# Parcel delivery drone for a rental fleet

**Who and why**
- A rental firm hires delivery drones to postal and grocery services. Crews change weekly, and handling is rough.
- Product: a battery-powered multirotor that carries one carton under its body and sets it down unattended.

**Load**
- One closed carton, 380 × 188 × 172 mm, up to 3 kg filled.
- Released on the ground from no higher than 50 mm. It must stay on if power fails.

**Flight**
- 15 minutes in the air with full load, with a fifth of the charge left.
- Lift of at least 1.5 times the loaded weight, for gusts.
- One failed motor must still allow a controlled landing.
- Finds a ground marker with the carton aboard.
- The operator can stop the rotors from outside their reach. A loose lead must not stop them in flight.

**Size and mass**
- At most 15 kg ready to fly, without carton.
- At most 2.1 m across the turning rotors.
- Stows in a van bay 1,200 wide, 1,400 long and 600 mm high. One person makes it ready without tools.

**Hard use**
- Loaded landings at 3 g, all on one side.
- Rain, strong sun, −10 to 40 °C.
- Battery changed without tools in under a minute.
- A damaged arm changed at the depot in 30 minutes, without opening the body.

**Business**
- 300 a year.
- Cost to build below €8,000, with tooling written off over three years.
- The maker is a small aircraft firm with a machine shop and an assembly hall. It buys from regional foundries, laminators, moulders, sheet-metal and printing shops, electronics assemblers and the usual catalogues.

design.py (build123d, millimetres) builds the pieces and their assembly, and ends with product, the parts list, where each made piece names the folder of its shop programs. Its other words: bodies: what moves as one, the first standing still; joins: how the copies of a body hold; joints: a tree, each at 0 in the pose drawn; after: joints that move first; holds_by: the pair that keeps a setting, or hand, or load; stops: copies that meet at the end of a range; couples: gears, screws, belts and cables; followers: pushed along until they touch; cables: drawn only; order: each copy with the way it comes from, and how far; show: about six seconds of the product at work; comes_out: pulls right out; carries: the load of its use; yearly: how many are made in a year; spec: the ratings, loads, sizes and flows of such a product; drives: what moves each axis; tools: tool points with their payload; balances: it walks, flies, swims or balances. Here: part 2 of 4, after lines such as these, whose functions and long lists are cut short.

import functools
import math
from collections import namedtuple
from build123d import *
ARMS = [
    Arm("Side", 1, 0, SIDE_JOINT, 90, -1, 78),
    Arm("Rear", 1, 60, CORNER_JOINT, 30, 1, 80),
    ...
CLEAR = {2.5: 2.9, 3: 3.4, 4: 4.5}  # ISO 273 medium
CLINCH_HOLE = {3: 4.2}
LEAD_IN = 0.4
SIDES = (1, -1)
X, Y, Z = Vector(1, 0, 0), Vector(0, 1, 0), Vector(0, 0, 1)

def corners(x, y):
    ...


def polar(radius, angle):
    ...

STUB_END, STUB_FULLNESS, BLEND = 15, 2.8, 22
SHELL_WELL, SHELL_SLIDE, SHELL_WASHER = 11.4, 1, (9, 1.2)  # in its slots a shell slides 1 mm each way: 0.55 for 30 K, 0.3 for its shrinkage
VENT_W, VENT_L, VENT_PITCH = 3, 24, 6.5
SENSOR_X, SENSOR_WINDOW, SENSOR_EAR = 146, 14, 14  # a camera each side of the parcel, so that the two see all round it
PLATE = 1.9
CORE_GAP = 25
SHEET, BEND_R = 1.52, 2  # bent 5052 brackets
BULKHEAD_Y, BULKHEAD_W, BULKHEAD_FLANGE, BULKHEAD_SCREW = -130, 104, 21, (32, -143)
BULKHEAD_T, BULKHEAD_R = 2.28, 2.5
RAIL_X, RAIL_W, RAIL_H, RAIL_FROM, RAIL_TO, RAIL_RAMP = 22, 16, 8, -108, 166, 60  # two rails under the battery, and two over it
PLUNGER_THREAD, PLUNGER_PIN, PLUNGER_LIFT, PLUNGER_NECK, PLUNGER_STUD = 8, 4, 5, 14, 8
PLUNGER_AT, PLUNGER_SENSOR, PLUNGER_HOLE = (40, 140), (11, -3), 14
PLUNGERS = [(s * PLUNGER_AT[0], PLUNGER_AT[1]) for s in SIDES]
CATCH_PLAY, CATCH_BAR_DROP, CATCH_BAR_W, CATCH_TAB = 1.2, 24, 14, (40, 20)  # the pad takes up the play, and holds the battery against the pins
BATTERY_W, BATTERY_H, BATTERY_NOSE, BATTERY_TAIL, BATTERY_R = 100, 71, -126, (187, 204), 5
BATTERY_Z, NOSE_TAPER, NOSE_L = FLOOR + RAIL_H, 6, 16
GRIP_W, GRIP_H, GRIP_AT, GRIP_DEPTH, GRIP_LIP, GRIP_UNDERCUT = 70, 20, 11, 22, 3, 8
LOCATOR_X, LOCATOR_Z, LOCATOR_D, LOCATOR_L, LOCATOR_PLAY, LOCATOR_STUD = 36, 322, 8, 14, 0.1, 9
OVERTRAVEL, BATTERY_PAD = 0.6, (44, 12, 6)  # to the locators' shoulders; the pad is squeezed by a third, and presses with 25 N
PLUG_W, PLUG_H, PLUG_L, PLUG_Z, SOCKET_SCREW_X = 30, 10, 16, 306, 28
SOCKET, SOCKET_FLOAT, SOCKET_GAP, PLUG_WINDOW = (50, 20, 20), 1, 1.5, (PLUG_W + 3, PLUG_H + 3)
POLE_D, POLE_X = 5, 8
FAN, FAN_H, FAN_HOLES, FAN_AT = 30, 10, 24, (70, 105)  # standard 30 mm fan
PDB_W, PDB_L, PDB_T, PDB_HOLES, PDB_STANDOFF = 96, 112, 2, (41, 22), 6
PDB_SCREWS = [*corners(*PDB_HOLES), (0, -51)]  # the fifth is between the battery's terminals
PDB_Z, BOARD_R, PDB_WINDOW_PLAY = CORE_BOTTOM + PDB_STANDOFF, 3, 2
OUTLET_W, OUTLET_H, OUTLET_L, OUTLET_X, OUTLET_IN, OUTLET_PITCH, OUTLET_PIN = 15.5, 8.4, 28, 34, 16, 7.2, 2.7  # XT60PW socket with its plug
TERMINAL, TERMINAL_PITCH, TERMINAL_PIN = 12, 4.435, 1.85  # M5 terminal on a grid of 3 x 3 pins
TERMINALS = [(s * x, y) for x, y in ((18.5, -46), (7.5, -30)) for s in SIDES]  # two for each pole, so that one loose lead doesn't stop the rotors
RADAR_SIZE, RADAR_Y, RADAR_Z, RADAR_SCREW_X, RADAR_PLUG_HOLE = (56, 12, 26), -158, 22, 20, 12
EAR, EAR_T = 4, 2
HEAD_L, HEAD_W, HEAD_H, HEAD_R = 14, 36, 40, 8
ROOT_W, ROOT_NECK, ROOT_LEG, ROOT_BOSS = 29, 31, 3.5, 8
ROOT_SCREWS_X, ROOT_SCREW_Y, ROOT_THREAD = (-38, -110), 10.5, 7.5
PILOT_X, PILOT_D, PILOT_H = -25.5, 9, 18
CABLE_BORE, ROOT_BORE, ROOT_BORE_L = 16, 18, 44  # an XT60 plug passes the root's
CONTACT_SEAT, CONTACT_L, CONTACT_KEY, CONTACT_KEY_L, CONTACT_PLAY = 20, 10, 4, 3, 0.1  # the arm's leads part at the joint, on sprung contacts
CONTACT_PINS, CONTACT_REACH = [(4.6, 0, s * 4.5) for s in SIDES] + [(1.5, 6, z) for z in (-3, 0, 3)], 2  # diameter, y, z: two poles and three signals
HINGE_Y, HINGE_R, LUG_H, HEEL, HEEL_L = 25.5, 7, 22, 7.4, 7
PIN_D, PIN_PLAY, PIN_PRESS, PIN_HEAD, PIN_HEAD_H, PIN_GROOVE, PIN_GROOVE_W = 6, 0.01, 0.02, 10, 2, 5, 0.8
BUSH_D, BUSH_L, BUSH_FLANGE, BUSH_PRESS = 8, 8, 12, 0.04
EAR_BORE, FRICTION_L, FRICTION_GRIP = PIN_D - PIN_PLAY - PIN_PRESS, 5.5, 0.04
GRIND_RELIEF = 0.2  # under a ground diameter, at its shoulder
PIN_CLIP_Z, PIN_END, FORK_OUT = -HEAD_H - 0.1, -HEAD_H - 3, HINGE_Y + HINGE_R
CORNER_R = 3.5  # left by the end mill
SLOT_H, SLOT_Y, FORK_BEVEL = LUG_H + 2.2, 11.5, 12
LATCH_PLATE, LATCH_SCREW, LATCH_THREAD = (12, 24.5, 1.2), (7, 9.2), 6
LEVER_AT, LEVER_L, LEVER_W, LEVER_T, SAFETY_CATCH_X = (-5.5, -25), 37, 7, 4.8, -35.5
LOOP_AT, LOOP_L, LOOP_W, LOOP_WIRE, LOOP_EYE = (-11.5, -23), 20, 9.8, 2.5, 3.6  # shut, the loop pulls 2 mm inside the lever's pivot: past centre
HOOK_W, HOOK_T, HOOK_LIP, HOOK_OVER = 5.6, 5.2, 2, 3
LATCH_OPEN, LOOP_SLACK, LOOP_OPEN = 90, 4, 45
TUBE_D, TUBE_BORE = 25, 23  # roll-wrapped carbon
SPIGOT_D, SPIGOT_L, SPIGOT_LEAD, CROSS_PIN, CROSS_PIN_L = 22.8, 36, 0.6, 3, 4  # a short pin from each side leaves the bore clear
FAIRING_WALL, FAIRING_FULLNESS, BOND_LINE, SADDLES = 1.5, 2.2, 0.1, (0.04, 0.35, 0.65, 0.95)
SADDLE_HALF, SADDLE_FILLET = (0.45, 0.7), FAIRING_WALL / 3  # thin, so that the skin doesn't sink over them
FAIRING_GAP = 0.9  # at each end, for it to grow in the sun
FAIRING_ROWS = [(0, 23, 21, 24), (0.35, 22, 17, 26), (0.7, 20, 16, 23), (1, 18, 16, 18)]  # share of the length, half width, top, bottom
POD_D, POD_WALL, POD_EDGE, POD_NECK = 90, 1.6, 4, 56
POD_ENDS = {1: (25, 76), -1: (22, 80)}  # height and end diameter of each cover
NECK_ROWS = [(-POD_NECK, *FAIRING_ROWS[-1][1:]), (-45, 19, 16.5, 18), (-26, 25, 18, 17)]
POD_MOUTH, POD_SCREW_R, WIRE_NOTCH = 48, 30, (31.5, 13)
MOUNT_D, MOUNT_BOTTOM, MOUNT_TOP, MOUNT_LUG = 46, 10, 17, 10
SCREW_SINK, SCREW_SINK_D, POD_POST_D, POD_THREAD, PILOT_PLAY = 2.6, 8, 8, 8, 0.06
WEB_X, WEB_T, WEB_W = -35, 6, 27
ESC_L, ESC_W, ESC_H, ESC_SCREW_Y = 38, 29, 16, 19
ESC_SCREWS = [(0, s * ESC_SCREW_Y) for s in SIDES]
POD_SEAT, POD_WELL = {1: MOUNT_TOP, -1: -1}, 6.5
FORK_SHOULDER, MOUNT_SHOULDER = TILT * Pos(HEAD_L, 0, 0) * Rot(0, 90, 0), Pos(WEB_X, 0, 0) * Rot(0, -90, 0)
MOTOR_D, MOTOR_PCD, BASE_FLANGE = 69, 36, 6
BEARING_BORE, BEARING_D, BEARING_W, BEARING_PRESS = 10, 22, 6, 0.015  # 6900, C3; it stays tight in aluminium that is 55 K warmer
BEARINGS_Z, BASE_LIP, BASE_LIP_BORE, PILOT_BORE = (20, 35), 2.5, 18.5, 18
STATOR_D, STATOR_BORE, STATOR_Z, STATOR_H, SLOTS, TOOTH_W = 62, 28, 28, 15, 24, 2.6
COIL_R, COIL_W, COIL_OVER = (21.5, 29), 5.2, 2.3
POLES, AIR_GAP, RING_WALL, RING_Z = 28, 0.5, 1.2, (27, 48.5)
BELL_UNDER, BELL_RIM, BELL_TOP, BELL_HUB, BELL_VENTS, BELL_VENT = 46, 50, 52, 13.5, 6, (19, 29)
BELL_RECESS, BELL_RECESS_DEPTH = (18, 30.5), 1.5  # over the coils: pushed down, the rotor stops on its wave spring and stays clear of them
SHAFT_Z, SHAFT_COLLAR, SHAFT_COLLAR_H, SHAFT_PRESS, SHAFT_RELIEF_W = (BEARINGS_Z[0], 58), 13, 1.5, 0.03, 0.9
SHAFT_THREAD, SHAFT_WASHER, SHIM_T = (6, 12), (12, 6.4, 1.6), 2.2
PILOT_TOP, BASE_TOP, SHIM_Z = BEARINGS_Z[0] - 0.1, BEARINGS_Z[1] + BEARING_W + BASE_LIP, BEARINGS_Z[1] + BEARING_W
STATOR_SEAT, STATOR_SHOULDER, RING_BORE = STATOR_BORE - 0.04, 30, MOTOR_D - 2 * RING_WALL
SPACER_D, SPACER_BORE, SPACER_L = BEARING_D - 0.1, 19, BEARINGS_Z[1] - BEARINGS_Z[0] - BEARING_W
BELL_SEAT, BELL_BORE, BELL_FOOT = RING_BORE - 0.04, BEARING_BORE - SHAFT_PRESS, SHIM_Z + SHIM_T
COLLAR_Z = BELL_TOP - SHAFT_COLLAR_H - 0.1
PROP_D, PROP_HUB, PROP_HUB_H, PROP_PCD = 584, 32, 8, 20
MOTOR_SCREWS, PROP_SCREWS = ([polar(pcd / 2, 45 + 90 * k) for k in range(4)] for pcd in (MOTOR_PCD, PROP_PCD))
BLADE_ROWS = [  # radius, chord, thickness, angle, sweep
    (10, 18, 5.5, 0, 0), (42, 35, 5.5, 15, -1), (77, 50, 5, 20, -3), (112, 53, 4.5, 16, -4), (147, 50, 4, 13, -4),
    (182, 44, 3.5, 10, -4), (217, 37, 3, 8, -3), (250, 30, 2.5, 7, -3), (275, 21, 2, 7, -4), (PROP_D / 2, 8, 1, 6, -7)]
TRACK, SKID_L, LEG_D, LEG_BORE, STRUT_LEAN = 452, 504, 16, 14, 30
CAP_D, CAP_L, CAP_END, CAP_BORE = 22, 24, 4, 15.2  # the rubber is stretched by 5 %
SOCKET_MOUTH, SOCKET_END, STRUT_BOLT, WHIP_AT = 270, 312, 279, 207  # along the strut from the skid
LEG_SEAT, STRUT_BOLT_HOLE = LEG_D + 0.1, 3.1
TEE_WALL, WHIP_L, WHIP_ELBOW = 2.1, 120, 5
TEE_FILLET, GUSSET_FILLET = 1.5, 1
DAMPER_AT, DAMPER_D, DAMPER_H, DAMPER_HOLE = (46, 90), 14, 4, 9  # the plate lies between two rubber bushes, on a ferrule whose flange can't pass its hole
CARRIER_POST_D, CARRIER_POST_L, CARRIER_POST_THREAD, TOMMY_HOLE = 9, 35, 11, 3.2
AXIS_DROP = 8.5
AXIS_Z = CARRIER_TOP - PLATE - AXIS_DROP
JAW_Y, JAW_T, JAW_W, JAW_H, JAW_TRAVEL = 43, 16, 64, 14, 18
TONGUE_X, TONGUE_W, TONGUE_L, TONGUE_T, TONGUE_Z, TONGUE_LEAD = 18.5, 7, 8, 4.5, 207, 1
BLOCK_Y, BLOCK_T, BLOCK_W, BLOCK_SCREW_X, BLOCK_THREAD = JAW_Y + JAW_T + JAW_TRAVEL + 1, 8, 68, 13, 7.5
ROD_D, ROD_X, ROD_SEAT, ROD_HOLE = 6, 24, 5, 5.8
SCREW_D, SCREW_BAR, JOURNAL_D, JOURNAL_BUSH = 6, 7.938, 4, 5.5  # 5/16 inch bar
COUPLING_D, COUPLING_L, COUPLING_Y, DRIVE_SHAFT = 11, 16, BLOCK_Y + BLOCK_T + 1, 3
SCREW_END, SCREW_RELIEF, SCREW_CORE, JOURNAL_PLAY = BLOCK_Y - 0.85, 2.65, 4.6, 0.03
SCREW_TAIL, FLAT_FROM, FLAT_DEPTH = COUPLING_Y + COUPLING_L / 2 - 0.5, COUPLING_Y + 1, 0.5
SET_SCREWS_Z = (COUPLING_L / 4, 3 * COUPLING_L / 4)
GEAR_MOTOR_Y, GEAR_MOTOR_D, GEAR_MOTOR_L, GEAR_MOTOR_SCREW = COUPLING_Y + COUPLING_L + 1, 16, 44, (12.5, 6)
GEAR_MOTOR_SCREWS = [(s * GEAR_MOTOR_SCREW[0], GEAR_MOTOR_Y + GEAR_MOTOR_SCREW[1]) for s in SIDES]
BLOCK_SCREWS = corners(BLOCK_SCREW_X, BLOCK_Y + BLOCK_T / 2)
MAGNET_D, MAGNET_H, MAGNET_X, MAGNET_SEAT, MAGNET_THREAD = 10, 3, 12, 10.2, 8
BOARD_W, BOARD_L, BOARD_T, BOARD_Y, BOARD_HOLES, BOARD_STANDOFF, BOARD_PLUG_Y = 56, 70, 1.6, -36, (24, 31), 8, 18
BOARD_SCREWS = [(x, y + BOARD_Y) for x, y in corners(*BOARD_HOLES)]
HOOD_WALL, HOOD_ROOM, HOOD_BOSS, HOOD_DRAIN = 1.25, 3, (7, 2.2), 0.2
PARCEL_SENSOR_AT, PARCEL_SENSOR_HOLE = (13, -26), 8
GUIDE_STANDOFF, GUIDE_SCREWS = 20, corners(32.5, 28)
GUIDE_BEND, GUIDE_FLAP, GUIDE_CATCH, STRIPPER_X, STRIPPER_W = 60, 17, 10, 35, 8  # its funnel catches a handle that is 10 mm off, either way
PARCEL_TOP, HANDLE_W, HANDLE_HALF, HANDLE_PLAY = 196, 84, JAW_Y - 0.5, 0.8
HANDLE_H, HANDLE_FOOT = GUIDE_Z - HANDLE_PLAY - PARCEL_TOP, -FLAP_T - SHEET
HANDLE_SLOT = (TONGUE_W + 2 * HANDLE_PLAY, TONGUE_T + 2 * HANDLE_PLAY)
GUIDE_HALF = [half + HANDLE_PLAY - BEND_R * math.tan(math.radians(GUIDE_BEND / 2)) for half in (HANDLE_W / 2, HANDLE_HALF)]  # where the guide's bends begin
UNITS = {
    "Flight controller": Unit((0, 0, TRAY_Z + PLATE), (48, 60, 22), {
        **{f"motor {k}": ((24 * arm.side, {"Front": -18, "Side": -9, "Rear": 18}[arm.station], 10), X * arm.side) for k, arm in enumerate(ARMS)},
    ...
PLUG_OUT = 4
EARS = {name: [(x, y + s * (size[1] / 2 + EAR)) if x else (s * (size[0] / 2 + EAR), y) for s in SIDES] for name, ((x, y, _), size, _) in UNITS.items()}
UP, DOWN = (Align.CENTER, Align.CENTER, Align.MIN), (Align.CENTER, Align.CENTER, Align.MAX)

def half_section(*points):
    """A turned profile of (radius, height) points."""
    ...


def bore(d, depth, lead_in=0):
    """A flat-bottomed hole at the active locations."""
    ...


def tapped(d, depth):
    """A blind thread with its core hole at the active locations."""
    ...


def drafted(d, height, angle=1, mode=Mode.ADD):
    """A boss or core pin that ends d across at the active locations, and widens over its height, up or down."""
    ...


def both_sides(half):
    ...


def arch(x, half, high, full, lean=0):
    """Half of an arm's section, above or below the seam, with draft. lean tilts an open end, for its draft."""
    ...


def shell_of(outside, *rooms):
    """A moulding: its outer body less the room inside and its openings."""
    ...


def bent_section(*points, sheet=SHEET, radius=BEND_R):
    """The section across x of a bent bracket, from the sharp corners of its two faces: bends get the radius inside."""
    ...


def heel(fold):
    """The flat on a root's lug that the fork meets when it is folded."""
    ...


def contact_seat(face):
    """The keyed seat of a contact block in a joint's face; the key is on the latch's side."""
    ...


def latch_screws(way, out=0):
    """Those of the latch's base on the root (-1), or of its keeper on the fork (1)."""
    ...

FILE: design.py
def make_arm_root(fold):
    """The same above and below, so that it serves both sides."""
    last = ROOT_SCREWS_X[-1]
    with BuildPart() as root:
        with BuildSketch(Plane.YZ):
            RectangleRounded(HEAD_W, HEAD_H, HEAD_R)
        extrude(amount=-HEAD_L)
        with BuildSketch() as beam:
            Polygon((-HEAD_L, -ROOT_W / 2), (-HEAD_L, ROOT_W / 2), (last, ROOT_W / 2), (last, -ROOT_W / 2))
            with Locations(((ROOT_SCREWS_X[0] + last) / 2, 0)):  # cable way
                RectangleRounded(ROOT_SCREWS_X[0] - last - ROOT_BOSS, ROOT_W - 2 * ROOT_LEG, CORNER_R, mode=Mode.SUBTRACT)
            with Locations((-ROOT_NECK, 0)):
                RectangleRounded(-2 * last, 2 * ROOT_SCREW_Y - ROOT_BOSS, CORNER_R, align=(Align.MAX, Align.CENTER), mode=Mode.SUBTRACT)
            with Locations([(last, s * ROOT_SCREW_Y) for s in SIDES]):
                Circle(ROOT_BOSS / 2)
        extrude(amount=CORE_GAP / 2, both=True)
        with BuildSketch():  # where the beam meets the head
            with Locations([(-HEAD_L, s * (ROOT_W + CORNER_R - 0.5) / 2) for s in SIDES]):
                Rectangle(CORNER_R, CORNER_R - 0.5, align=(Align.MAX, Align.CENTER))
            with Locations([(-HEAD_L - CORNER_R, s * (ROOT_W / 2 + CORNER_R)) for s in SIDES]):
                Circle(CORNER_R, mode=Mode.SUBTRACT)
        extrude(amount=CORE_GAP / 2, both=True)
        with Locations((PILOT_X, 0)):
            Cylinder(PILOT_D / 2, 2 * PILOT_H)
        with BuildSketch() as lug:
            back = [tuple((Pos(0, HINGE_Y) * Pos(polar(HINGE_R + 1.5, angle))).position)[:2] for angle in range(fold + 90, 181, 30)]
            Polygon((0, HEAD_W / 2 - 1), (0, HINGE_Y), Vector(0, HINGE_Y) + Vector(polar(HINGE_R, fold - 8)), *heel(fold), *back, (-HEAD_L, HEAD_W / 2), (-HEAD_L, HEAD_W / 2 - 1))
            with Locations((0, HINGE_Y)):
                Circle(HINGE_R)
            with Locations((0, HINGE_Y - HINGE_R - CORNER_R)):
                Rectangle(CORNER_R - 1, HINGE_R, align=Align.MIN)
            throat = math.sqrt((HINGE_R + CORNER_R) ** 2 - CORNER_R**2)
            with Locations((CORNER_R, HINGE_Y - throat)):
                Circle(CORNER_R, mode=Mode.SUBTRACT)
                Rectangle(2 * CORNER_R, CORNER_R, align=(Align.CENTER, Align.MAX), mode=Mode.SUBTRACT)
        extrude(amount=LUG_H / 2, both=True)
        with Locations(Plane.YZ):
            bore(ROOT_BORE, ROOT_BORE_L)
        contact_seat(Rot(0, 90, 0))
        for turn in (0, 180):
            with Locations(Rot(turn, 0, 0)):
                with Locations([(x, s * ROOT_SCREW_Y, CORE_GAP / 2) for x in ROOT_SCREWS_X for s in SIDES]):
                    tapped(3, ROOT_THREAD)
                with Locations((PILOT_X, 0, PILOT_H)):
                    bore(3, PILOT_H)
            with Locations(Pos(0, HINGE_Y) * Rot(turn, 0, 0) * Pos(0, 0, LUG_H / 2)):
                bore(BUSH_D, LUG_H, LEAD_IN)
        with Locations(latch_screws(-1)):
            tapped(3, LATCH_THREAD)
    return root.part


def spigot():
    """The plug that is bonded and pinned in the arm tube, along z from its shoulder."""
    with BuildPart() as plug:
        revolve(half_section((0, -2), (SPIGOT_D / 2, -2), (SPIGOT_D / 2, SPIGOT_L - SPIGOT_LEAD), (SPIGOT_D / 2 - SPIGOT_LEAD, SPIGOT_L), (0, SPIGOT_L)), Axis.Z)
    return plug.part


def bore_spigot(shoulder, depth):
    with Locations(shoulder * Pos(0, 0, SPIGOT_L)):
        bore(CABLE_BORE, depth, LEAD_IN)
    with Locations(shoulder * Pos(0, 0, SPIGOT_L / 2) * Rot(90, 0, 0)):
        Cylinder(CROSS_PIN / 2, TUBE_D, mode=Mode.SUBTRACT)


def make_arm_fork(side):
    with BuildPart() as fork:
        with BuildSketch(Plane.YZ) as collar:
            with Locations((-HEAD_W / 2, 0)):
                Rectangle(HEAD_W / 2 + FORK_OUT, HEAD_H, align=(Align.MIN, Align.CENTER))
            fillet(collar.vertices().group_by(Axis.X)[0], HEAD_R)
        extrude(amount=2 * HEAD_L)
        split(bisect_by=Plane(FORK_SHOULDER), keep=Keep.BOTTOM)
        with Locations((0, HINGE_Y)):
            Cylinder(HINGE_R, HEAD_H)
        with BuildSketch():
            with Locations((0, HINGE_Y - HINGE_R - CORNER_R)):  # the cutter's run-out beside the ears
                Circle(CORNER_R)
            Polygon((HEAD_L - 4, FORK_OUT), (HEAD_L + 2, FORK_OUT - FORK_BEVEL), (HEAD_L + 2, FORK_OUT))
        extrude(amount=HEAD_H, both=True, mode=Mode.SUBTRACT)
        with BuildSketch(Plane.YZ.offset(HEEL)):
            with Locations((SLOT_Y, 0)):
                RectangleRounded(FORK_OUT, SLOT_H, CORNER_R, align=(Align.MIN, Align.CENTER))
        extrude(amount=-2 * HEAD_L, mode=Mode.SUBTRACT)
        add(FORK_SHOULDER * spigot())
        bore_spigot(FORK_SHOULDER, 2 * SPIGOT_L)
        contact_seat(Rot(0, -90, 0))
        with Locations((0, HINGE_Y, HEAD_H / 2)):
            bore(EAR_BORE, HEAD_H, LEAD_IN)
        with Locations(latch_screws(1)):
            tapped(3, LATCH_THREAD)
        if side < 0:
            mirror(about=Plane.XZ, mode=Mode.REPLACE)
    return fork.part


def make_hinge_pin(stock=0):
    """Hardened and ground, and pressed in the fork's ears: it can carry the arm's whole bending moment, 330 MPa at full thrust. stock: left on the shank for grinding."""
    r, head, groove = (PIN_D - PIN_PLAY) / 2, PIN_HEAD / 2, PIN_GROOVE / 2  # groove for DIN 6799-5
    shank, relief = r + stock, r - GRIND_RELIEF
    with BuildPart() as pin:
        revolve(half_section((0, PIN_HEAD_H), (head - 0.5, PIN_HEAD_H), (head, PIN_HEAD_H - 0.5), (head, 0), (relief, 0), (relief, -PIN_GROOVE_W), (shank, -PIN_GROOVE_W),
                             (shank, PIN_CLIP_Z), (groove, PIN_CLIP_Z), (groove, PIN_CLIP_Z - PIN_GROOVE_W), (shank, PIN_CLIP_Z - PIN_GROOVE_W),
                             (shank, PIN_END + 0.6 + stock), (r - 0.6, PIN_END), (0, PIN_END)), Axis.Z)
    return pin.part


# ================================================================ arm and pod
def fairing_length(arm_length):
    return arm_length - POD_NECK - HEAD_L - 2 * FAIRING_GAP


def fairing(arm_length, side, wall=0):
    length = fairing_length(arm_length)
    past = {0: -wall, 1: wall}
    with BuildPart() as body:
        loft([arch(share * length + past.get(share, 0), half - wall, top - wall if side > 0 else wall - bottom, FAIRING_FULLNESS, {0: 1, 1: -1}.get(share, 0))
              for share, half, top, bottom in FAIRING_ROWS])
    return body.part


@functools.cache
def fairing_room(arm_length, side):
    with BuildPart() as saddle:  # the second is bonded to the tube; the others slide on it
        with BuildSketch(Plane.XZ):
            Polygon(*both_sides([(SADDLE_HALF[0], side), (SADDLE_HALF[1], side * 30)]))
        extrude(amount=30, both=True)
        Cylinder(TUBE_D / 2 + 0.05, 5, rotation=(0, 90, 0), mode=Mode.SUBTRACT)
    with BuildPart() as room:
        add(fairing(arm_length, side, FAIRING_WALL))
        with Locations([(round(share * fairing_length(arm_length)), 0) for share in SADDLES]):
            add(saddle.part, mode=Mode.SUBTRACT)
        fillet([e for e in room.edges(Select.NEW) if e.length > TUBE_D], SADDLE_FILLET)
    return room.part


def make_fairing(arm_length, side):
    return shell_of(fairing(arm_length, side), fairing_room(arm_length, side))


def pod(side, wall=0):
    high, end = POD_ENDS[side]
    with BuildPart() as body:
        revolve(half_section((0, 0), (POD_D / 2 - wall, 0), (end / 2 - 0.75 * wall, side * (high - wall)), (0, side * (high - wall))), Axis.Z)
        fillet(body.edges().filter_by(GeomType.CIRCLE).sort_by(SortBy.RADIUS)[0], POD_EDGE - wall)
        loft([arch(x - wall * (x == -POD_NECK), half - wall, top - wall if side > 0 else wall - bottom, FAIRING_FULLNESS, 1 * (x == -POD_NECK))
              for x, half, top, bottom in NECK_ROWS])
    return body.part


def pod_screws(side):
    return [polar(POD_SCREW_R, 45 * side + turn) for turn in (0, 180)]


@functools.cache
def pod_outside(side):
    with BuildPart() as body:
        add(pod(side))
        with Locations([(x, y, POD_SEAT[side] + side * POD_WALL) for x, y in pod_screws(side)]):
            drafted(POD_WELL, side * 24, 1, Mode.SUBTRACT)
            Cylinder(CLEAR[3] / 2, 4 * POD_WALL, mode=Mode.SUBTRACT)
        with BuildSketch(Plane.XY.offset(side * POD_ENDS[side][0])):
            if side > 0:
                Circle(POD_MOUTH / 2)
                RectangleRounded(*WIRE_NOTCH, 3, align=(Align.MIN, Align.CENTER))
            else:  # cooling and drain slots
                with GridLocations(VENT_PITCH, 0, 5, 1):
                    SlotOverall(VENT_L, VENT_W, rotation=90)
        extrude(amount=2 * POD_WALL, both=True, mode=Mode.SUBTRACT)
    return body.part


@functools.cache
def pod_room(side):
    with BuildPart() as room:
        add(pod(side, POD_WALL))
        with Locations([(x, y, POD_SEAT[side]) for x, y in pod_screws(side)]):
            drafted(POD_WELL + 2.4, side * 24, mode=Mode.SUBTRACT)
    return room.part


def make_pod_cover(side):
    return shell_of(pod_outside(side), pod_room(side))


def make_motor_mount():
    """The origin is where the tube's axis meets the motor's."""
    side = 2 * polar(POD_SCREW_R, 45)[0] + MOUNT_LUG
    with BuildPart() as mount:
        with BuildSketch(Plane.XY.offset(MOUNT_BOTTOM)) as plate:
            RectangleRounded(side, side, MOUNT_LUG / 2)
            with Locations((WEB_X, 0)):
                Rectangle(-WEB_X, WEB_W, align=(Align.MIN, Align.CENTER))
            fillet(plate.vertices().filter_by_position(Axis.X, -side / 2 - 0.1, -side / 2 + 0.1).filter_by_position(Axis.Y, -WEB_W / 2, WEB_W / 2), 6.5)
            with Locations([polar(MOUNT_D / 2 + 40, angle) for angle in (-90, 0, 90)]):
                Circle(40, mode=Mode.SUBTRACT)
        extrude(amount=MOUNT_TOP - MOUNT_BOTTOM)
        with BuildSketch(Plane.YZ.offset(WEB_X)):
            Circle(WEB_W / 2)
            Rectangle(WEB_W, MOUNT_TOP, align=(Align.CENTER, Align.MIN))
        extrude(amount=WEB_T)
        add(MOUNT_SHOULDER * spigot())
        bore_spigot(MOUNT_SHOULDER, SPIGOT_L + WEB_T)
        with Locations((0, 0, PILOT_TOP)):  # pilot for the motor; it also shuts its bearings in
            Cylinder((BEARING_D - PILOT_PLAY) / 2, BEARINGS_Z[0] - MOUNT_TOP, align=DOWN)
            bore(PILOT_BORE, MOUNT_TOP)
        with Locations([(x, y, POD_SEAT[-1]) for x, y in pod_screws(-1)]):
            Cylinder(POD_POST_D / 2, MOUNT_BOTTOM - POD_SEAT[-1], align=UP)
        with Locations([Pos(x, y, POD_SEAT[-1]) * Rot(180, 0, 0) for x, y in pod_screws(-1)]):
            tapped(3, POD_THREAD)
        with Locations([(x, y, MOUNT_TOP) for x, y in pod_screws(1) + ESC_SCREWS]):
            bore(3, MOUNT_TOP - MOUNT_BOTTOM)
        with Locations([Pos(x, y, MOUNT_BOTTOM) * Rot(180, 0, 0) for x, y in MOTOR_SCREWS]):
            bore(CLEAR[4], MOUNT_TOP - MOUNT_BOTTOM)
            bore(SCREW_SINK_D, SCREW_SINK)
    return mount.part


# ================================================================ motor; each origin is on the motor's axis, for base, bell, shaft and magnet ring at the height of the arm's
def make_motor_base():
    flange, seat, race, lip = MOUNT_D / 2, STATOR_SEAT / 2, (BEARING_D - BEARING_PRESS) / 2, BASE_TOP - BASE_LIP
    with BuildPart() as base:
        revolve(half_section((race + 0.5, MOUNT_TOP), (flange - 0.5, MOUNT_TOP), (flange, MOUNT_TOP + 0.5), (flange, MOUNT_TOP + BASE_FLANGE),
                             (STATOR_SHOULDER / 2, MOUNT_TOP + BASE_FLANGE),
                             (STATOR_SHOULDER / 2, STATOR_Z), (seat, STATOR_Z), (seat, BASE_TOP - 0.6), (seat - 0.6, BASE_TOP), (BASE_LIP_BORE / 2, BASE_TOP),
                             (BASE_LIP_BORE / 2, lip), (race, lip), (race, MOUNT_TOP + 0.5)), Axis.Z)
        with Locations([(x, y, MOUNT_TOP + BASE_FLANGE) for x, y in MOTOR_SCREWS]):
            bore(4, BASE_FLANGE)
    return base.part


def make_bearing_spacer():
    with BuildPart() as spacer:
        revolve(half_section((SPACER_BORE / 2, 0), (SPACER_D / 2, 0), (SPACER_D / 2, SPACER_L - 0.3), (SPACER_D / 2 - 0.3, SPACER_L), (SPACER_BORE / 2, SPACER_L)), Axis.Z)
    return spacer.part


def make_bell():
    """With ring and shaft it is balanced to G 6.3 by epoxy between the magnets, which is left out"""
    rim, seat, hole, sink = MOTOR_D / 2, BELL_SEAT / 2, BELL_BORE / 2, SHAFT_COLLAR / 2 + 0.1
    with BuildPart() as bell:
        revolve(half_section((hole, BELL_FOOT), (BELL_HUB / 2, BELL_FOOT), (BELL_HUB / 2, BELL_UNDER), (seat - 0.4, BELL_UNDER), (seat, BELL_UNDER + 0.4),
                             (seat, RING_Z[1]), (rim, RING_Z[1]),
                             (rim, BELL_RIM - 0.5), (rim - 0.5, BELL_RIM), (PROP_HUB / 2, BELL_TOP), (sink, BELL_TOP), (sink, COLLAR_Z), (hole + 0.4, COLLAR_Z),
                             (hole, COLLAR_Z - 0.4)), Axis.Z)
        with BuildSketch(Plane.XY.offset(BELL_UNDER)):
            Circle(BELL_RECESS[1])
            Circle(BELL_RECESS[0], mode=Mode.SUBTRACT)
        extrude(amount=BELL_RECESS_DEPTH, mode=Mode.SUBTRACT)
        with BuildSketch(Plane.XY.offset(BELL_TOP)):  # the vents pump air through the winding
            with PolarLocations(0, BELL_VENTS):
                SlotArc(CenterArc((0, 0), sum(BELL_VENT) / 2, -11, 22, mode=Mode.PRIVATE), BELL_VENT[1] - BELL_VENT[0])
        extrude(amount=BELL_FOOT - BELL_TOP, mode=Mode.SUBTRACT)
        with Locations([(x, y, BELL_TOP) for x, y in PROP_SCREWS]):
            bore(3, BELL_TOP - BELL_UNDER)
    return bell.part


def make_motor_shaft(stock=0):
    """The bell pulls on its collar, and the washer on its end bears on the lower bearing; the wave shim lies outside that path. stock: left on the seats for grinding."""
    r, collar, (foot, top) = BEARING_BORE / 2, SHAFT_COLLAR / 2, SHAFT_Z
    seat, relief = r + stock, r - GRIND_RELIEF
    with BuildPart() as shaft:
        revolve(half_section((0, foot), (r - 0.5, foot), (seat, foot + 0.5 + stock), (seat, COLLAR_Z - SHAFT_RELIEF_W), (relief, COLLAR_Z - SHAFT_RELIEF_W), (relief, COLLAR_Z),
                             (collar, COLLAR_Z), (collar, COLLAR_Z + SHAFT_COLLAR_H), (r, COLLAR_Z + SHAFT_COLLAR_H), (r, top - 0.5), (r - 0.5, top), (0, top)), Axis.Z)
        with Locations(Pos(0, 0, foot) * Rot(180, 0, 0)):
            tapped(*SHAFT_THREAD)
    return shaft.part


def make_prop_washer():
    with BuildPart() as washer:
        with BuildSketch():
            Circle(PROP_HUB / 2 - 1)
            Circle(4, mode=Mode.SUBTRACT)
            with Locations(PROP_SCREWS):
                Circle(CLEAR[3] / 2, mode=Mode.SUBTRACT)
        extrude(amount=PLATE)
    return washer.part


def make_stator_core():
    with BuildPart() as core:
        with BuildSketch():
            Circle(STATOR_D / 2)
            Circle(COIL_R[1] + 0.4, mode=Mode.SUBTRACT)
            with PolarLocations(STATOR_D / 2, SLOTS, 180 / SLOTS):
                Rectangle(6, 1.6, mode=Mode.SUBTRACT)
            with PolarLocations(sum(COIL_R) / 2, SLOTS):
                Rectangle(COIL_R[1] - COIL_R[0] + 3, TOOTH_W)
            Circle(COIL_R[0] - 0.5)
            Circle(STATOR_BORE / 2, mode=Mode.SUBTRACT)
        extrude(amount=STATOR_H)
    return core.part


def make_stator_winding():
    with BuildPart() as coil:
        with BuildSketch(Plane.YZ.offset(COIL_R[0])):
            with Locations((0, STATOR_H / 2)):
                SlotOverall(STATOR_H + 2 * COIL_OVER, COIL_W, rotation=90)
                Rectangle(TOOTH_W, STATOR_H, mode=Mode.SUBTRACT)
        extrude(amount=COIL_R[1] - COIL_R[0])
    with BuildPart() as winding:
        with PolarLocations(0, SLOTS):
            add(coil.part)
        revolve(half_section((COIL_R[0] - 0.6, -1.6), (COIL_R[0] + 0.8, -1.6), (COIL_R[0] + 0.8, -0.6), (COIL_R[0] - 0.6, -0.6)), Axis.Z)  # the links from coil to coil
    return winding.part


def make_magnet_ring():
    with BuildPart() as ring:
        revolve(half_section((RING_BORE / 2, RING_Z[0]), (MOTOR_D / 2, RING_Z[0]), (MOTOR_D / 2, RING_Z[1]), (RING_BORE / 2, RING_Z[1])), Axis.Z)
        with Locations((0, 0, STATOR_Z)):
            with PolarLocations(STATOR_D / 2 + AIR_GAP, POLES):
                Box(2.2, 5.8, STATOR_H, align=(Align.MIN, Align.CENTER, Align.MIN))
    return ring.part


def aerofoil(chord, thickness):
    """Across x, with its blunt edge toward the chord's sign."""
    points = [(0, chord / 2 * cos, thickness / 2 * sin * (1 + 0.35 * cos)) for cos, sin in (polar(1, 30 * k) for k in range(12))]
    return Face(Wire([Edge.make_spline(points, periodic=True, parameters=list(range(13)))]))


def make_propeller(spin):
    with BuildPart() as blade:
        loft([Pos(radius, spin * sweep, PROP_HUB_H / 2 + radius / 120) * Rot(spin * angle, 0, 0) * aerofoil(chord * spin, thickness)
              for radius, chord, thickness, angle, sweep in BLADE_ROWS])
    with BuildPart() as propeller:
        Cylinder(PROP_HUB / 2, PROP_HUB_H, align=UP)
        with PolarLocations(0, 2):
            add(blade.part)
        Hole(BEARING_BORE / 2 + 0.03)
        with Locations(PROP_SCREWS):
            Hole(3.1 / 2)
    return propeller.part


# ================================================================ landing gear
def tee_outside(sleeve, branch, hole):
    with BuildPart() as body:
        Cylinder(LEG_D / 2 + TEE_WALL + 0.15, sleeve, rotation=(90, 0, -90))
        with Locations((0, 0, branch)):
            drafted(hole + 2 * TEE_WALL - 0.8, -branch, 0.7)
        fillet(body.edges(Select.NEW), TEE_FILLET)
        if branch > LEG_D:  # a strut's branch has gussets
            for z, thick, length in ((LEG_D / 2 + 1, TEE_WALL, sleeve - 4), (0.75 * branch, TEE_WALL - 0.5, hole + 3)):
                with BuildSketch(Plane.XY.offset(z)):
                    Rectangle(thick, length)
            loft()
            fillet([e for e in body.edges(Select.NEW) if abs(e.center().X) > TEE_WALL / 3], GUSSET_FILLET)
    return body.part


def tee_core(sleeve, way):
    """One of the two slides that form the sleeve's bore."""
    with BuildPart() as core:
        with Locations(Rot(-90 * way, 0, 0)):
            drafted(LEG_SEAT, sleeve, 0.6)
    return core.part


def tee_pin(branch, hole):
    with BuildPart() as pin:
        with Locations((0, 0, 2)):
            drafted(hole - 0.15, branch, 0.5)
    return pin.part


def make_tee(sleeve, branch, hole):
    return shell_of(tee_outside(sleeve, branch, hole), tee_pin(branch, hole), *(tee_core(sleeve, way) for way in SIDES))


def cap_outside():
    with BuildPart() as cap:
        Cylinder(CAP_D / 2, CAP_L, align=UP)
        fillet(cap.edges().sort_by(Axis.Z)[-1], 4)
    return cap.part


def cap_room():
    with BuildPart() as room:
        revolve(half_section((0, 0), (LEG_D / 2 + 0.5, 0), (CAP_BORE / 2, 1.5), (CAP_BORE / 2, CAP_L - CAP_END), (0, CAP_L - CAP_END)), Axis.Z)
    return room.part


def make_skid_cap():
    return shell_of(cap_outside(), cap_room())


# ================================================================ carrier
def make_carrier_plate():
    (x, y), ear, waist = DAMPER_AT, DAMPER_D / 2 + 3, GUIDE_SCREWS[0][0] + 6
    with BuildPart() as plate:
        with BuildSketch() as outline:
            Polygon(*both_sides([(x + ear, -y - ear), (x + ear, -y + 12), (waist, -y + 30), (waist, y - 30), (x + ear, y - 12), (x + ear, y + ear), (28, y + ear),
                                 (18, GEAR_MOTOR_Y + 14)]))
            fillet(outline.vertices(), 5)
            with Locations((0, 42)):
                RectangleRounded(44, 46, 8, mode=Mode.SUBTRACT)
            for d, places in ((DAMPER_HOLE, corners(x, y)), (CLEAR[3], BLOCK_SCREWS), (CLINCH_HOLE[3], BOARD_SCREWS + GEAR_MOTOR_SCREWS + GUIDE_SCREWS),
                              (PARCEL_SENSOR_HOLE, PARCEL_SENSOR_AT)):
                with Locations(places):
                    Circle(d / 2, mode=Mode.SUBTRACT)
        extrude(amount=PLATE)
    return plate.part


def make_carrier_post():
    """A bar in its cross hole holds it while its two screws are tightened."""
    r = CARRIER_POST_D / 2
    with BuildPart() as post:
        revolve(half_section((0, 0), (r - 0.3, 0), (r, 0.3), (r, CARRIER_POST_L - 0.3), (r - 0.3, CARRIER_POST_L), (0, CARRIER_POST_L)), Axis.Z)
        with Locations(Pos(0, 0, CARRIER_POST_L), Rot(180, 0, 0)):
            tapped(4, CARRIER_POST_THREAD)
        with Locations(Pos(0, 0, CARRIER_POST_L / 2) * Rot(90, 0, 0)):
            Hole(TOMMY_HOLE / 2)
    return post.part


def guide_flap(root, tip):
    """A flap of the parcel guide with its bend, from where that begins; x points outward."""
    with BuildPart() as flap:
        with BuildSketch(Plane.YZ):
            Rectangle(root, SHEET, align=(Align.CENTER, Align.MIN))
        revolve(axis=Axis((0, 0, -BEND_R), Y), revolution_arc=GUIDE_BEND)
        with BuildSketch(Plane(Pos(0, 0, -BEND_R) * Rot(0, GUIDE_BEND, 0) * Pos(0, 0, BEND_R))):
            Polygon((0, -root / 2), (GUIDE_FLAP, -tip / 2), (GUIDE_FLAP, tip / 2), (0, root / 2))
        extrude(amount=SHEET)
    return flap.part


def guide_top():
    with BuildSketch() as top:
        Rectangle(2 * GUIDE_HALF[0], 2 * GUIDE_HALF[1])
        with Locations([(0, s * JAW_Y) for s in SIDES]):  # it passes the tongues as it is fitted
            RectangleRounded(2 * TONGUE_X + TONGUE_W + 4, 2 * TONGUE_L + 2, 2, mode=Mode.SUBTRACT)
        for d, places in ((CLEAR[3], GUIDE_SCREWS), (PARCEL_SENSOR_HOLE + 4, PARCEL_SENSOR_AT)):
            with Locations(places):
                Circle(d / 2, mode=Mode.SUBTRACT)
    return Sketch(top.sketch.faces())


GUIDE_FLAPS = [  # place, and width at root and tip
    *[(Rot(0, 0, 90 - 90 * s) * Pos(GUIDE_HALF[0], 0), 2 * GUIDE_HALF[1], 2 * (HANDLE_HALF + GUIDE_CATCH)) for s in SIDES],
    *[(Pos(x, y) * Rot(0, 0, math.copysign(90, y)), STRIPPER_W, STRIPPER_W) for x, y in corners(STRIPPER_X, GUIDE_HALF[1])]]


def make_parcel_guide():
    """A funnel that leads the parcel's handle to the tongues. Its four narrow flaps strip the handle off them as the jaws open."""
    with BuildPart() as guide:
        extrude(guide_top(), SHEET)
        add([place * guide_flap(root, tip) for place, root, tip in GUIDE_FLAPS])
    return guide.part


def make_board_hood():
    """Shuts the carrier board in, down to the plate. The origin is on the board's upper face."""
    (boss, room), depth = HOOD_BOSS, BOARD_T + BOARD_STANDOFF - PLATE - HOOD_DRAIN
    width, length = BOARD_W + 2 * HOOD_ROOM, BOARD_L + 2 * HOOD_ROOM
    with BuildPart() as hood:
        with BuildSketch(Plane.XY.offset(-depth)):
            RectangleRounded(width + 2 * HOOD_WALL, length + 2 * HOOD_WALL, BOARD_R + HOOD_WALL)
        extrude(amount=depth + room + HOOD_WALL)
        chamfer(hood.faces().sort_by(Axis.Z)[-1].edges(), 0.5)
        with BuildSketch(Plane.XY.offset(-depth)):
            RectangleRounded(width, length, BOARD_R)
        extrude(amount=depth + room, mode=Mode.SUBTRACT)
        with Locations(corners(*BOARD_HOLES)):
            Cylinder(boss / 2, room, align=UP)
            Hole(CLEAR[3] / 2)
        for x, y, notch in ((-width / 2, BOARD_PLUG_Y, 4), (0, length / 2, 3)):  # for the two leads
            with Locations((x, y, -BOARD_T)):
                Box(notch, notch, depth, align=DOWN, mode=Mode.SUBTRACT)
    return hood.part


def make_parcel_handle():
    """It is laid in each carton, under the flaps, and is used again. Lifted until it meets the guide, it has its slots in line with the tongues."""
    out, inside, floor = HANDLE_HALF, HANDLE_HALF - SHEET, HANDLE_FOOT + SHEET
    with BuildPart() as handle:
        extrude(bent_section((-out, HANDLE_H), (-out, HANDLE_FOOT), (out, HANDLE_FOOT), (out, HANDLE_H), (inside, HANDLE_H), (inside, floor), (-inside, floor), (-inside, HANDLE_H)),
                HANDLE_W / 2, both=True)
        with BuildSketch(Plane.XZ):
            with Locations([(s * TONGUE_X, TONGUE_Z - PARCEL_TOP) for s in SIDES]):
                RectangleRounded(*HANDLE_SLOT, 0.5, align=(Align.CENTER, Align.MAX))
        extrude(amount=out, both=True, mode=Mode.SUBTRACT)
    return handle.part


def make_end_block():
    """The origin is on the screw's axis, on the face toward the jaws."""
    with BuildPart() as block:
        with BuildSketch(Plane.XZ) as face:
            with Locations((0, AXIS_DROP)):
                Rectangle(BLOCK_W, AXIS_DROP + JAW_H / 2, align=(Align.CENTER, Align.MAX))
            fillet(face.vertices().group_by(Axis.Y)[0], JAW_H / 2)
        extrude(amount=-BLOCK_T)
        with Locations(Plane.XZ):
            bore(JOURNAL_BUSH, BLOCK_T, LEAD_IN)
            with Locations([(s * ROD_X, 0) for s in SIDES]):
                bore(ROD_D, ROD_HOLE, LEAD_IN)
        with Locations([(s * BLOCK_SCREW_X, BLOCK_T / 2, AXIS_DROP) for s in SIDES]):
            tapped(3, BLOCK_THREAD)
    return block.part


def make_jaw(magnet=False):
    """The origin is on the screw's axis, on the face toward the parcel's handle."""
    top, foot = TONGUE_Z - AXIS_Z, TONGUE_X + TONGUE_W / 2
    with BuildPart() as jaw:
        with BuildSketch(Plane.XZ) as face:
            Polygon(*both_sides([(foot + 1, top - TONGUE_T), (JAW_W / 2, -JAW_H / 2 + 2), (JAW_W / 2, JAW_H / 2)]))
            fillet(face.vertices().filter_by(lambda v: abs(v.X) > foot + 2), 5)
        extrude(amount=-JAW_T)
        with Locations([(s * TONGUE_X, 0, top) for s in SIDES]):
            Box(TONGUE_W, TONGUE_L, TONGUE_T, align=(Align.CENTER, Align.MAX, Align.MAX))
        chamfer(jaw.edges().group_by(Axis.Y)[0], TONGUE_LEAD)
        with Locations(Plane.XZ):
            bore(SCREW_D, JAW_T)
            with Locations([(s * ROD_X, 0) for s in SIDES]):
                bore(ROD_D + 0.1, JAW_T, LEAD_IN)
        if magnet:
            with Locations((MAGNET_X, JAW_T / 2, JAW_H / 2)):
                bore(MAGNET_SEAT, MAGNET_H)
                tapped(3, MAGNET_H + MAGNET_THREAD)
    return jaw.part


def make_jaw_screw():
    """Along z; the upper thread is right-handed, the lower left-handed. The upper end has a flat for the coupling's set screw."""
    r, core, journal = SCREW_D / 2, SCREW_CORE / 2, (JOURNAL_D - JOURNAL_PLAY) / 2
    half = [(SCREW_BAR / 2, JAW_Y), (core, JAW_Y), (core, JAW_Y + SCREW_RELIEF), (r, JAW_Y + SCREW_RELIEF), (r, SCREW_END - 0.5), (r - 0.5, SCREW_END), (journal, SCREW_END)]
    upper, lower = ([*half, (journal, end - 0.3), (journal - 0.3, end), (0, end)] for end in (SCREW_TAIL, BLOCK_Y + BLOCK_T))
    with BuildPart() as screw:
        revolve(half_section(*((r, -z) for r, z in reversed(lower)), *upper), Axis.Z)
        with Locations((0, FLAT_DEPTH - journal, FLAT_FROM)):
            Box(JOURNAL_D, 1, COUPLING_L, align=(Align.CENTER, Align.MAX, Align.MIN), mode=Mode.SUBTRACT)
    return screw.part


def make_coupling():
    r = COUPLING_D / 2
    with BuildPart() as coupling:
        revolve(half_section((JOURNAL_D / 2, 0), (r - 0.5, 0), (r, 0.5), (r, COUPLING_L), (DRIVE_SHAFT / 2, COUPLING_L), (DRIVE_SHAFT / 2, COUPLING_L / 2),
                             (JOURNAL_D / 2, COUPLING_L / 2)), Axis.Z)
        with Locations([Pos(0, -r, z) * Rot(90, 0, 0) for z in SET_SCREWS_Z]):
            bore(3, r)
    return coupling.part


def make_board(width, length, thickness, holes):
    with BuildPart() as board:
        with BuildSketch():
            RectangleRounded(width, length, BOARD_R)
            with Locations(holes):
                Circle(3.2 / 2, mode=Mode.SUBTRACT)
        extrude(amount=thickness)
    return board.part


def outlet_frame(arm):
    if arm.station == "Side":
        return Pos(arm.side * (PDB_W / 2 - OUTLET_IN), 0) * Rot(0, 0, arm.bearing)
    way = 1 if arm.station == "Rear" else -1
    return Pos(arm.side * OUTLET_X, way * (PDB_L / 2 - OUTLET_IN)) * Rot(0, 0, 90 * way)


def make_power_board():
    with BuildPart() as board:
        add(make_board(PDB_W, PDB_L, PDB_T, PDB_SCREWS))
        with Locations([outlet_frame(arm) * Pos(0, s * OUTLET_PITCH / 2) for arm in ARMS for s in SIDES]):
            Hole(OUTLET_PIN / 2)
        with Locations(TERMINALS):
            with GridLocations(TERMINAL_PITCH, TERMINAL_PITCH, 3, 3):
                Hole(TERMINAL_PIN / 2)
    return board.part


def make_carrier_board():
    return make_board(BOARD_W, BOARD_L, BOARD_T, corners(*BOARD_HOLES))


# ================================================================ standard parts
def turned(*points):
    with BuildPart() as part:
        revolve(half_section(*points), Axis.Z)
    return part.part


def sleeve(outer, inner, length):
    return turned((inner / 2, 0), (outer / 2, 0), (outer / 2, length), (inner / 2, length))


def hexagon(across_flats, height, z=0, mode=Mode.ADD):
    extrude(Pos(0, 0, z) * Face(Wire.make_polygon([polar(across_flats / math.sqrt(3), 60 * k) for k in range(6)])), height, dir=Z, mode=mode)

@functools.cache
def button_screw(d, length):  # ISO 7380
    head, high, key = {3: (5.7, 1.65, 2), 4: (7.6, 2.2, 2.5), 6: (10.5, 3.3, 4)}[d]
    with BuildPart() as screw:
        revolve(half_section((0, -length), (0.38 * d, -length), (d / 2, 0.12 * d - length), (d / 2, 0), (head / 2, 0), (head / 2, 0.15 * high), (0.43 * head, 0.55 * high),
                             (0.27 * head, high), (0, high)), Axis.Z)
        hexagon(key, high, 0.35 * high, Mode.SUBTRACT)
    return screw.part


def washered_screw(length):
    """An M3 button screw with a captive sealing washer; the origin is under the washer."""
    d, thickness = SHELL_WASHER
    with BuildPart() as screw:
        Cylinder(d / 2, thickness, align=UP)
        add(Pos(0, 0, thickness) * button_screw(3, length))
    return screw.part


def countersunk_screw(length):  # ISO 10642 M3
    with BuildPart() as screw:
        revolve(half_section((0, -length), (1.2, -length), (1.5, 0.3 - length), (1.5, -1.86), (3.36, 0), (0, 0)), Axis.Z)
        hexagon(2, 1.1, -1.1, Mode.SUBTRACT)
    return screw.part


def set_screw():  # ISO 4026 M3x3
    with BuildPart() as screw:
        revolve(half_section((0, -3), (1.15, -3), (1.5, -2.65), (1.5, 0), (0, 0)), Axis.Z)
        hexagon(1.5, 1.2, -1.2, Mode.SUBTRACT)
    return screw.part


def nut(d, across_flats, height, collar=0):
    with BuildPart() as part:
        hexagon(across_flats, height)
        Cylinder(across_flats / 2 - 0.2, height + collar, align=UP)
        Hole(d / 2)
    return part.part


def clinch_nut(d, outer, height):
    return turned((d / 2, -0.9), (CLINCH_HOLE[d] / 2, -0.9), (CLINCH_HOLE[d] / 2, 0), (outer / 2, 0), (outer / 2, height), (d / 2, height))


def dowel(d, length):  # ISO 2338
    c = d / 10
    return turned((0, 0), (d / 2 - c, 0), (d / 2, c), (d / 2, length - c), (d / 2 - c, length), (0, length))


def grooved_pin():  # ISO 8746, with a round head; drawn over its ridges
    r = CROSS_PIN / 2 + 0.02
    return turned((0, -CROSS_PIN_L), (r - 0.3, -CROSS_PIN_L), (r, 0.5 - CROSS_PIN_L), (r, 0), (2.6, 0), (2.3, 1), (1.2, 1.7), (0, 1.8))


def e_clip(groove, outer, thickness):  # DIN 6799
    with BuildPart() as clip:
        with BuildSketch():
            Circle(outer / 2)
            Circle(groove / 2, mode=Mode.SUBTRACT)
            Rectangle(outer, 0.82 * groove, align=(Align.MIN, Align.CENTER), mode=Mode.SUBTRACT)
        extrude(amount=thickness)
    return clip.part


def flanged_bush(outer, inner, length, flange, lip):
    return turned((inner / 2, -length), (outer / 2 - 0.3, -length), (outer / 2, 0.5 - length), (outer / 2, 0), (flange / 2, 0), (flange / 2, lip), (inner / 2, lip))


def cut_tube(outer, inner, length, pins=(), pin_d=0, wire_at=None):
    with BuildPart() as tube:
        add(sleeve(outer, inner, length))
        for z in pins:
            with Locations(Pos(0, 0, z) * Rot(90, 0, 0)):
                Hole(pin_d / 2)
        if wire_at:
            with Locations(Pos(0, -outer / 2, wire_at) * Rot(90, 0, 0)):
                bore(4, outer / 2)
    return tube.part


def tube_length(arm_length):
    return arm_length + WEB_X - HEAD_L


def make_arm_tube(arm_length):
    return cut_tube(TUBE_D, TUBE_BORE, tube_length(arm_length), (SPIGOT_L / 2, tube_length(arm_length) - SPIGOT_L / 2), CROSS_PIN + 0.1)


def make_strut(wire=False):
    foot = LEG_D / 2
    return cut_tube(LEG_D, LEG_BORE, SOCKET_END - foot, (STRUT_BOLT - foot,), STRUT_BOLT_HOLE, wire and WHIP_AT - foot)


def make_hex_standoff():  # M4, male and female
    with BuildPart() as standoff:
        hexagon(7, CORE_GAP)
        Cylinder(2, 10, align=DOWN)
        with Locations((0, 0, CORE_GAP)):
            bore(4, 10)
    return standoff.part


# ================================================================ bought units
def latch_plate(way):
    """The foot of the latch's base (-1) or keeper (1). All parts of the latch are in the joint's frame."""
    with BuildSketch(Plane.XZ.offset(HEAD_W / 2)) as plate:
        with Locations((way * LATCH_SCREW[0], 0)):
            RectangleRounded(*LATCH_PLATE[:2], 3)
            with GridLocations(0, 2 * LATCH_SCREW[1], 1, 2):
                Circle(3.1 / 2, mode=Mode.SUBTRACT)
    return Sketch(plate.sketch.faces())


def make_latch_base():
    """Its tongue runs in along the stub, and ends in the safety catch, which stands through the lever."""
    (x, y), width = LEVER_AT, LEVER_W / 2 - 0.2
    with BuildPart() as base:
        extrude(latch_plate(-1), LATCH_PLATE[2])
        with BuildSketch():
            with Locations((x, y)):
                Circle(2.5)
                Rectangle(5, -y - HEAD_W / 2, align=(Align.CENTER, Align.MIN))
            with Locations((SAFETY_CATCH_X, y + 1.6)):
                Rectangle(x - SAFETY_CATCH_X, 1, align=(Align.MIN, Align.MAX))
                Rectangle(3, LEVER_T + 1, align=(Align.CENTER, Align.MAX))
        extrude(amount=width / 2, both=True)
        with Locations((x, y)):
            Cylinder(1.25, LEVER_W)
        with Locations([(LOOP_AT[0] - 1, -HEAD_W / 2, s * LOOP_W / 2) for s in SIDES]):  # shut, the loop's eyes bear on these two ledges
            Box(LOOP_SLACK + 2, -LOOP_AT[1] - HEAD_W / 2 - LOOP_EYE / 2, LOOP_WIRE, align=(Align.MIN, Align.MAX, Align.CENTER))
    return base.part


def make_latch_lever():
    (x, y), r = LEVER_AT, LEVER_T / 2
    with BuildPart() as lever:
        with BuildSketch():
            Polygon((x, y - r), (x, y + r), (LOOP_AT[0] + 2, LOOP_AT[1] + 2), (LOOP_AT[0] - 2, LOOP_AT[1] + 2), (-STUB_END, y + 1), (x - LEVER_L + 3, y + 1),
                    (x - LEVER_L, y - r), (x - LEVER_L, y - r - 1.5), (x - LEVER_L + 3, y - r))
            with Locations((x, y)):
                Circle(r)
                Circle(1.3, mode=Mode.SUBTRACT)
        extrude(amount=LEVER_W / 2, both=True)
        with BuildSketch():  # a channel, open round the pivot and over the catch
            with Locations((SAFETY_CATCH_X - 2.5, y - r + 1)):
                Rectangle(LEVER_L, 2 * LEVER_T, align=(Align.MIN, Align.MIN))
            with Locations((x, y), (SAFETY_CATCH_X + 1, y)):
                Rectangle(7, 2 * LEVER_T)
        extrude(amount=LEVER_W / 4, both=True, mode=Mode.SUBTRACT)
    return lever.part


def make_latch_loop():
    (x, y), z = LOOP_AT, LOOP_W / 2
    with BuildPart() as loop:
        with BuildLine():
            FilletPolyline((x, y, z), (x + LOOP_L, y, z), (x + LOOP_L, y, -z), (x, y, -z), radius=2)
        with BuildSketch(Plane((x, y, z), z_dir=X)):
            Circle(LOOP_WIRE / 2)
        sweep()
        with Locations((x, y, z), (x, y, -z)):
            Cylinder(LOOP_EYE / 2, LOOP_W - LEVER_W - 0.1)
    return loop.part


def make_latch_keeper():
    """Its hook reaches over the whole of the loop's wire."""
    (_, y), wall, r = LOOP_AT, -HEAD_W / 2, LOOP_WIRE / 2 + 0.05
    throat = LOOP_AT[0] + LOOP_L - LOOP_WIRE / 2
    with BuildPart() as keeper:
        extrude(latch_plate(1), LATCH_PLATE[2])
        with BuildSketch():
            Polygon((throat - HOOK_T, wall), (throat - HOOK_T, y), (throat - 2, y - r - HOOK_LIP), (throat + HOOK_OVER, y - r - HOOK_LIP), (throat + HOOK_OVER, y - r),
                    (throat + r, y - r), (throat + r, wall))
            with Locations((throat + r, y)):
                Circle(r, mode=Mode.SUBTRACT)
        extrude(amount=HOOK_W / 2, both=True)
    return keeper.part


def make_contact_block(way):
    """In the joint's frame. The root's block (-1) has its live pads at the bottom of wells; the fork's (1) has sprung pins, drawn as they sit."""
    with BuildPart() as block:
        with BuildSketch(Plane.YZ):
            Circle((CONTACT_SEAT - CONTACT_PLAY) / 2)
        extrude(amount=way * CONTACT_L)
        with BuildSketch(Plane.YZ):
            with Locations((-CONTACT_SEAT / 2, 0)):
                Circle((CONTACT_KEY - CONTACT_PLAY) / 2)
        extrude(amount=way * (CONTACT_KEY_L - 0.2))
        with BuildSketch(Plane.YZ):
            for d, y, z in CONTACT_PINS:
                with Locations((y, z)):
                    Circle(d / 2 + 0.4 * (way < 0))
        extrude(amount=-CONTACT_REACH, mode=Mode.ADD if way > 0 else Mode.SUBTRACT)
    return block.part


def cased(size, ear_places, ports=(), fins=0):
    """A cased unit that stands on z = 0, with ears for M3 screws and a keyed plug in each socket."""
    with BuildPart() as unit:
        with BuildSketch():
            RectangleRounded(*size[:2], 2)
        extrude(amount=size[2])
        chamfer(unit.faces().sort_by(Axis.Z)[-1].edges(), 0.8)
        with BuildSketch():
            SlotCenterToCenter((Vector(ear_places[0]) - Vector(ear_places[1])).length, 2 * EAR, rotation=90 * (ear_places[0][0] == ear_places[1][0]))
            with Locations(ear_places):
                Circle(CLEAR[3] / 2, mode=Mode.SUBTRACT)
        extrude(amount=EAR_T)
        if fins:
            with Locations((0, 0, size[2])):
                with GridLocations(0, 4, 1, fins):
                    Box(size[0] - 10, 2, 3, align=DOWN, mode=Mode.SUBTRACT)
        for at, way in ports:
            with Locations(Plane(at, x_dir=Y if abs(way.X) else X, z_dir=way)):
                Box(7, 4, 2 * PLUG_OUT)
    return unit.part


def make_unit(name):
    at, size, ports = UNITS[name]
    return cased(size, [(x - at[0], y - at[1]) for x, y in EARS[name]], ports.values(), fins=9 * (name == "Computer"))


def make_speed_controller():
    """Hangs under the motor mount: z points down."""
    return cased((ESC_L, ESC_W, ESC_H), ESC_SCREWS, fins=5)


def make_sensor(size, lens):
    """Hangs under a finger of the lower plate: z points down."""
    with BuildPart() as sensor:
        add(cased((size, size, 5), [(s * SENSOR_EAR, 0) for s in SIDES], [((0, size / 2, 2.5), Y)]))
        Cylinder(6, 10, align=UP)
        with Locations([(x, 0, 10) for x in lens]):
            bore(8 / len(lens), 0.6)
    return sensor.part


def make_radar():
    with BuildPart() as radar:
        with BuildSketch(Plane.XZ):
            RectangleRounded(RADAR_SIZE[0], RADAR_SIZE[2], 3)
        extrude(amount=RADAR_SIZE[1])
        with Locations([Pos(s * RADAR_SCREW_X, 0, 0) * Rot(-90, 0, 0) for s in SIDES]):
            bore(3, 7)
        Box(7, 2 * PLUG_OUT, 4)
    return radar.part


def make_battery():
    """The origin is under its middle line. Its tapered nose finds the guides and presses the plungers down. The tail is slanted like the hull's."""
    nose, shoulder = Plane.XZ.offset(-BATTERY_NOSE), Plane.XZ.offset(-BATTERY_NOSE - NOSE_L)
    tail = Plane((0, sum(BATTERY_TAIL) / 2, BATTERY_H / 2), x_dir=-X, z_dir=(0, BATTERY_H, BATTERY_TAIL[0] - BATTERY_TAIL[1]))
    with BuildPart() as battery:
        for plane, less in ((nose, 2 * NOSE_TAPER), (shoulder, 0)):
            with BuildSketch(plane):
                with Locations((0, BATTERY_H / 2)):
                    RectangleRounded(BATTERY_W - less, BATTERY_H - less, BATTERY_R)
        loft()
        extrude(battery.faces().sort_by(Axis.Y)[-1], BATTERY_TAIL[1] - BATTERY_NOSE, dir=Y)
        split(bisect_by=tail, keep=Keep.BOTTOM)
        for start, up in ((0, 0), (GRIP_LIP, GRIP_UNDERCUT)):  # the fingers hook up behind the grip's lip
            with BuildSketch(tail.offset(-start)):
                with Locations((0, GRIP_AT + up / 2)):
                    RectangleRounded(GRIP_W, GRIP_H + up, 5)
            extrude(amount=start - GRIP_DEPTH, mode=Mode.SUBTRACT)
        with Locations(tail * Pos(0, GRIP_AT - GRIP_H / 2 - 4)):  # seam of the end cover
            Box(BATTERY_W, 1, 2, mode=Mode.SUBTRACT)
        with Locations(tail * Pos(0, -19)):  # switch
            bore(12, 1)
        with BuildSketch(nose):
            with Locations((0, PLUG_Z - BATTERY_Z)):
                RectangleRounded(PLUG_W, PLUG_H, 2)
        extrude(amount=PLUG_L)
        chamfer(battery.faces().sort_by(Axis.Y)[0].edges(), 1)
        with Locations([nose * Pos(s * POLE_X, PLUG_Z - BATTERY_Z, PLUG_L) for s in SIDES]):
            bore(POLE_D, PLUG_L, 1)
        with Locations([nose * Pos(s * LOCATOR_X, LOCATOR_Z - BATTERY_Z) for s in SIDES]):
            bore(LOCATOR_D + LOCATOR_PLAY, LOCATOR_L + 1, 1)
        with Locations([Pos(x, y + CATCH_PLAY / 2, 0) * Rot(180, 0, 0) for x, y in PLUNGERS]):
            bore(PLUNGER_PIN + CATCH_PLAY, PLUNGER_LIFT + 1)
    return battery.part


def make_battery_socket():
    """The origin is on the face that bears on the bulkhead. Its housing clears the plug all round and at the tip.
    The two poles float by as much, and are drawn in one with it"""
    depth = BULKHEAD_Y - BULKHEAD_T - BATTERY_NOSE + PLUG_L + SOCKET_GAP
    with BuildPart() as socket:
        with BuildSketch(Plane.XZ):
            RectangleRounded(SOCKET[0], SOCKET[2], 3)
        extrude(amount=SOCKET[1])
        with BuildSketch(Plane.XZ):
            SlotCenterToCenter(2 * SOCKET_SCREW_X, 10)
            with GridLocations(2 * SOCKET_SCREW_X, 0, 2, 1):
                Circle(3 / 2, mode=Mode.SUBTRACT)
        extrude(amount=7)
        with BuildSketch(Plane.XZ):
            RectangleRounded(PLUG_W + 2 * SOCKET_FLOAT, PLUG_H + 2 * SOCKET_FLOAT, 2 + SOCKET_FLOAT)
            with GridLocations(2 * POLE_X, 0, 2, 1):
                Circle(POLE_D / 2 - 0.1, mode=Mode.SUBTRACT)
        extrude(amount=depth, mode=Mode.SUBTRACT)
    return socket.part


def make_battery_locator():
    """Along z from the bulkhead. The two carry the battery's nose, and their hexagons stop it."""
    r, stop = LOCATOR_D / 2, BATTERY_NOSE - BULKHEAD_Y - OVERTRAVEL
    with BuildPart() as locator:
        revolve(half_section((0, -LOCATOR_STUD), (2, -LOCATOR_STUD), (2, 0), (r, 0), (r, stop + LOCATOR_L - 4), (r - 2, stop + LOCATOR_L), (0, stop + LOCATOR_L)), Axis.Z)
        hexagon(13, stop)
    return locator.part


def make_plunger_body():
    with BuildPart() as body:
        hexagon(13, 5, -5)
        Cylinder(5, PLUNGER_NECK, align=DOWN)
        Cylinder(PLUNGER_THREAD / 2, PLATE + RAIL_H - 0.4, align=UP)
        with Locations((0, 0, PLUNGER_SENSOR[1])):
            Box(PLUNGER_SENSOR[0], 4, 4, align=(Align.MIN, Align.CENTER, Align.CENTER))
        Hole(PLUNGER_PIN / 2 + 0.03)
    return body.part


def make_plunger_pin():
    r, top, end = PLUNGER_PIN / 2, PLATE + RAIL_H + PLUNGER_LIFT - 0.5, -CATCH_BAR_DROP - PLUNGER_STUD
    with BuildPart() as pin:
        revolve(half_section((0, end), (r, end), (r, top - 0.6), (r - 0.6, top), (0, top)), Axis.Z)
        hexagon(7, CATCH_BAR_DROP - PLUNGER_NECK, -CATCH_BAR_DROP)
    return pin.part


def make_fan():
    with BuildPart() as fan:
        with BuildSketch():
            RectangleRounded(FAN, FAN, 3)
            Circle(FAN / 2 - 1, mode=Mode.SUBTRACT)
            with GridLocations(FAN_HOLES, FAN_HOLES, 2, 2):
                Circle(3.2 / 2, mode=Mode.SUBTRACT)
        extrude(amount=FAN_H)
        Cylinder(7, FAN_H - 1, align=UP)
        Box(FAN - 1, 2, 1.2, align=UP)
        with Locations((0, 0, FAN_H / 2)):
            with PolarLocations(9.5, 7):
                Box(7, 0.7, 7, rotation=(45, 0, 0))
    return fan.part
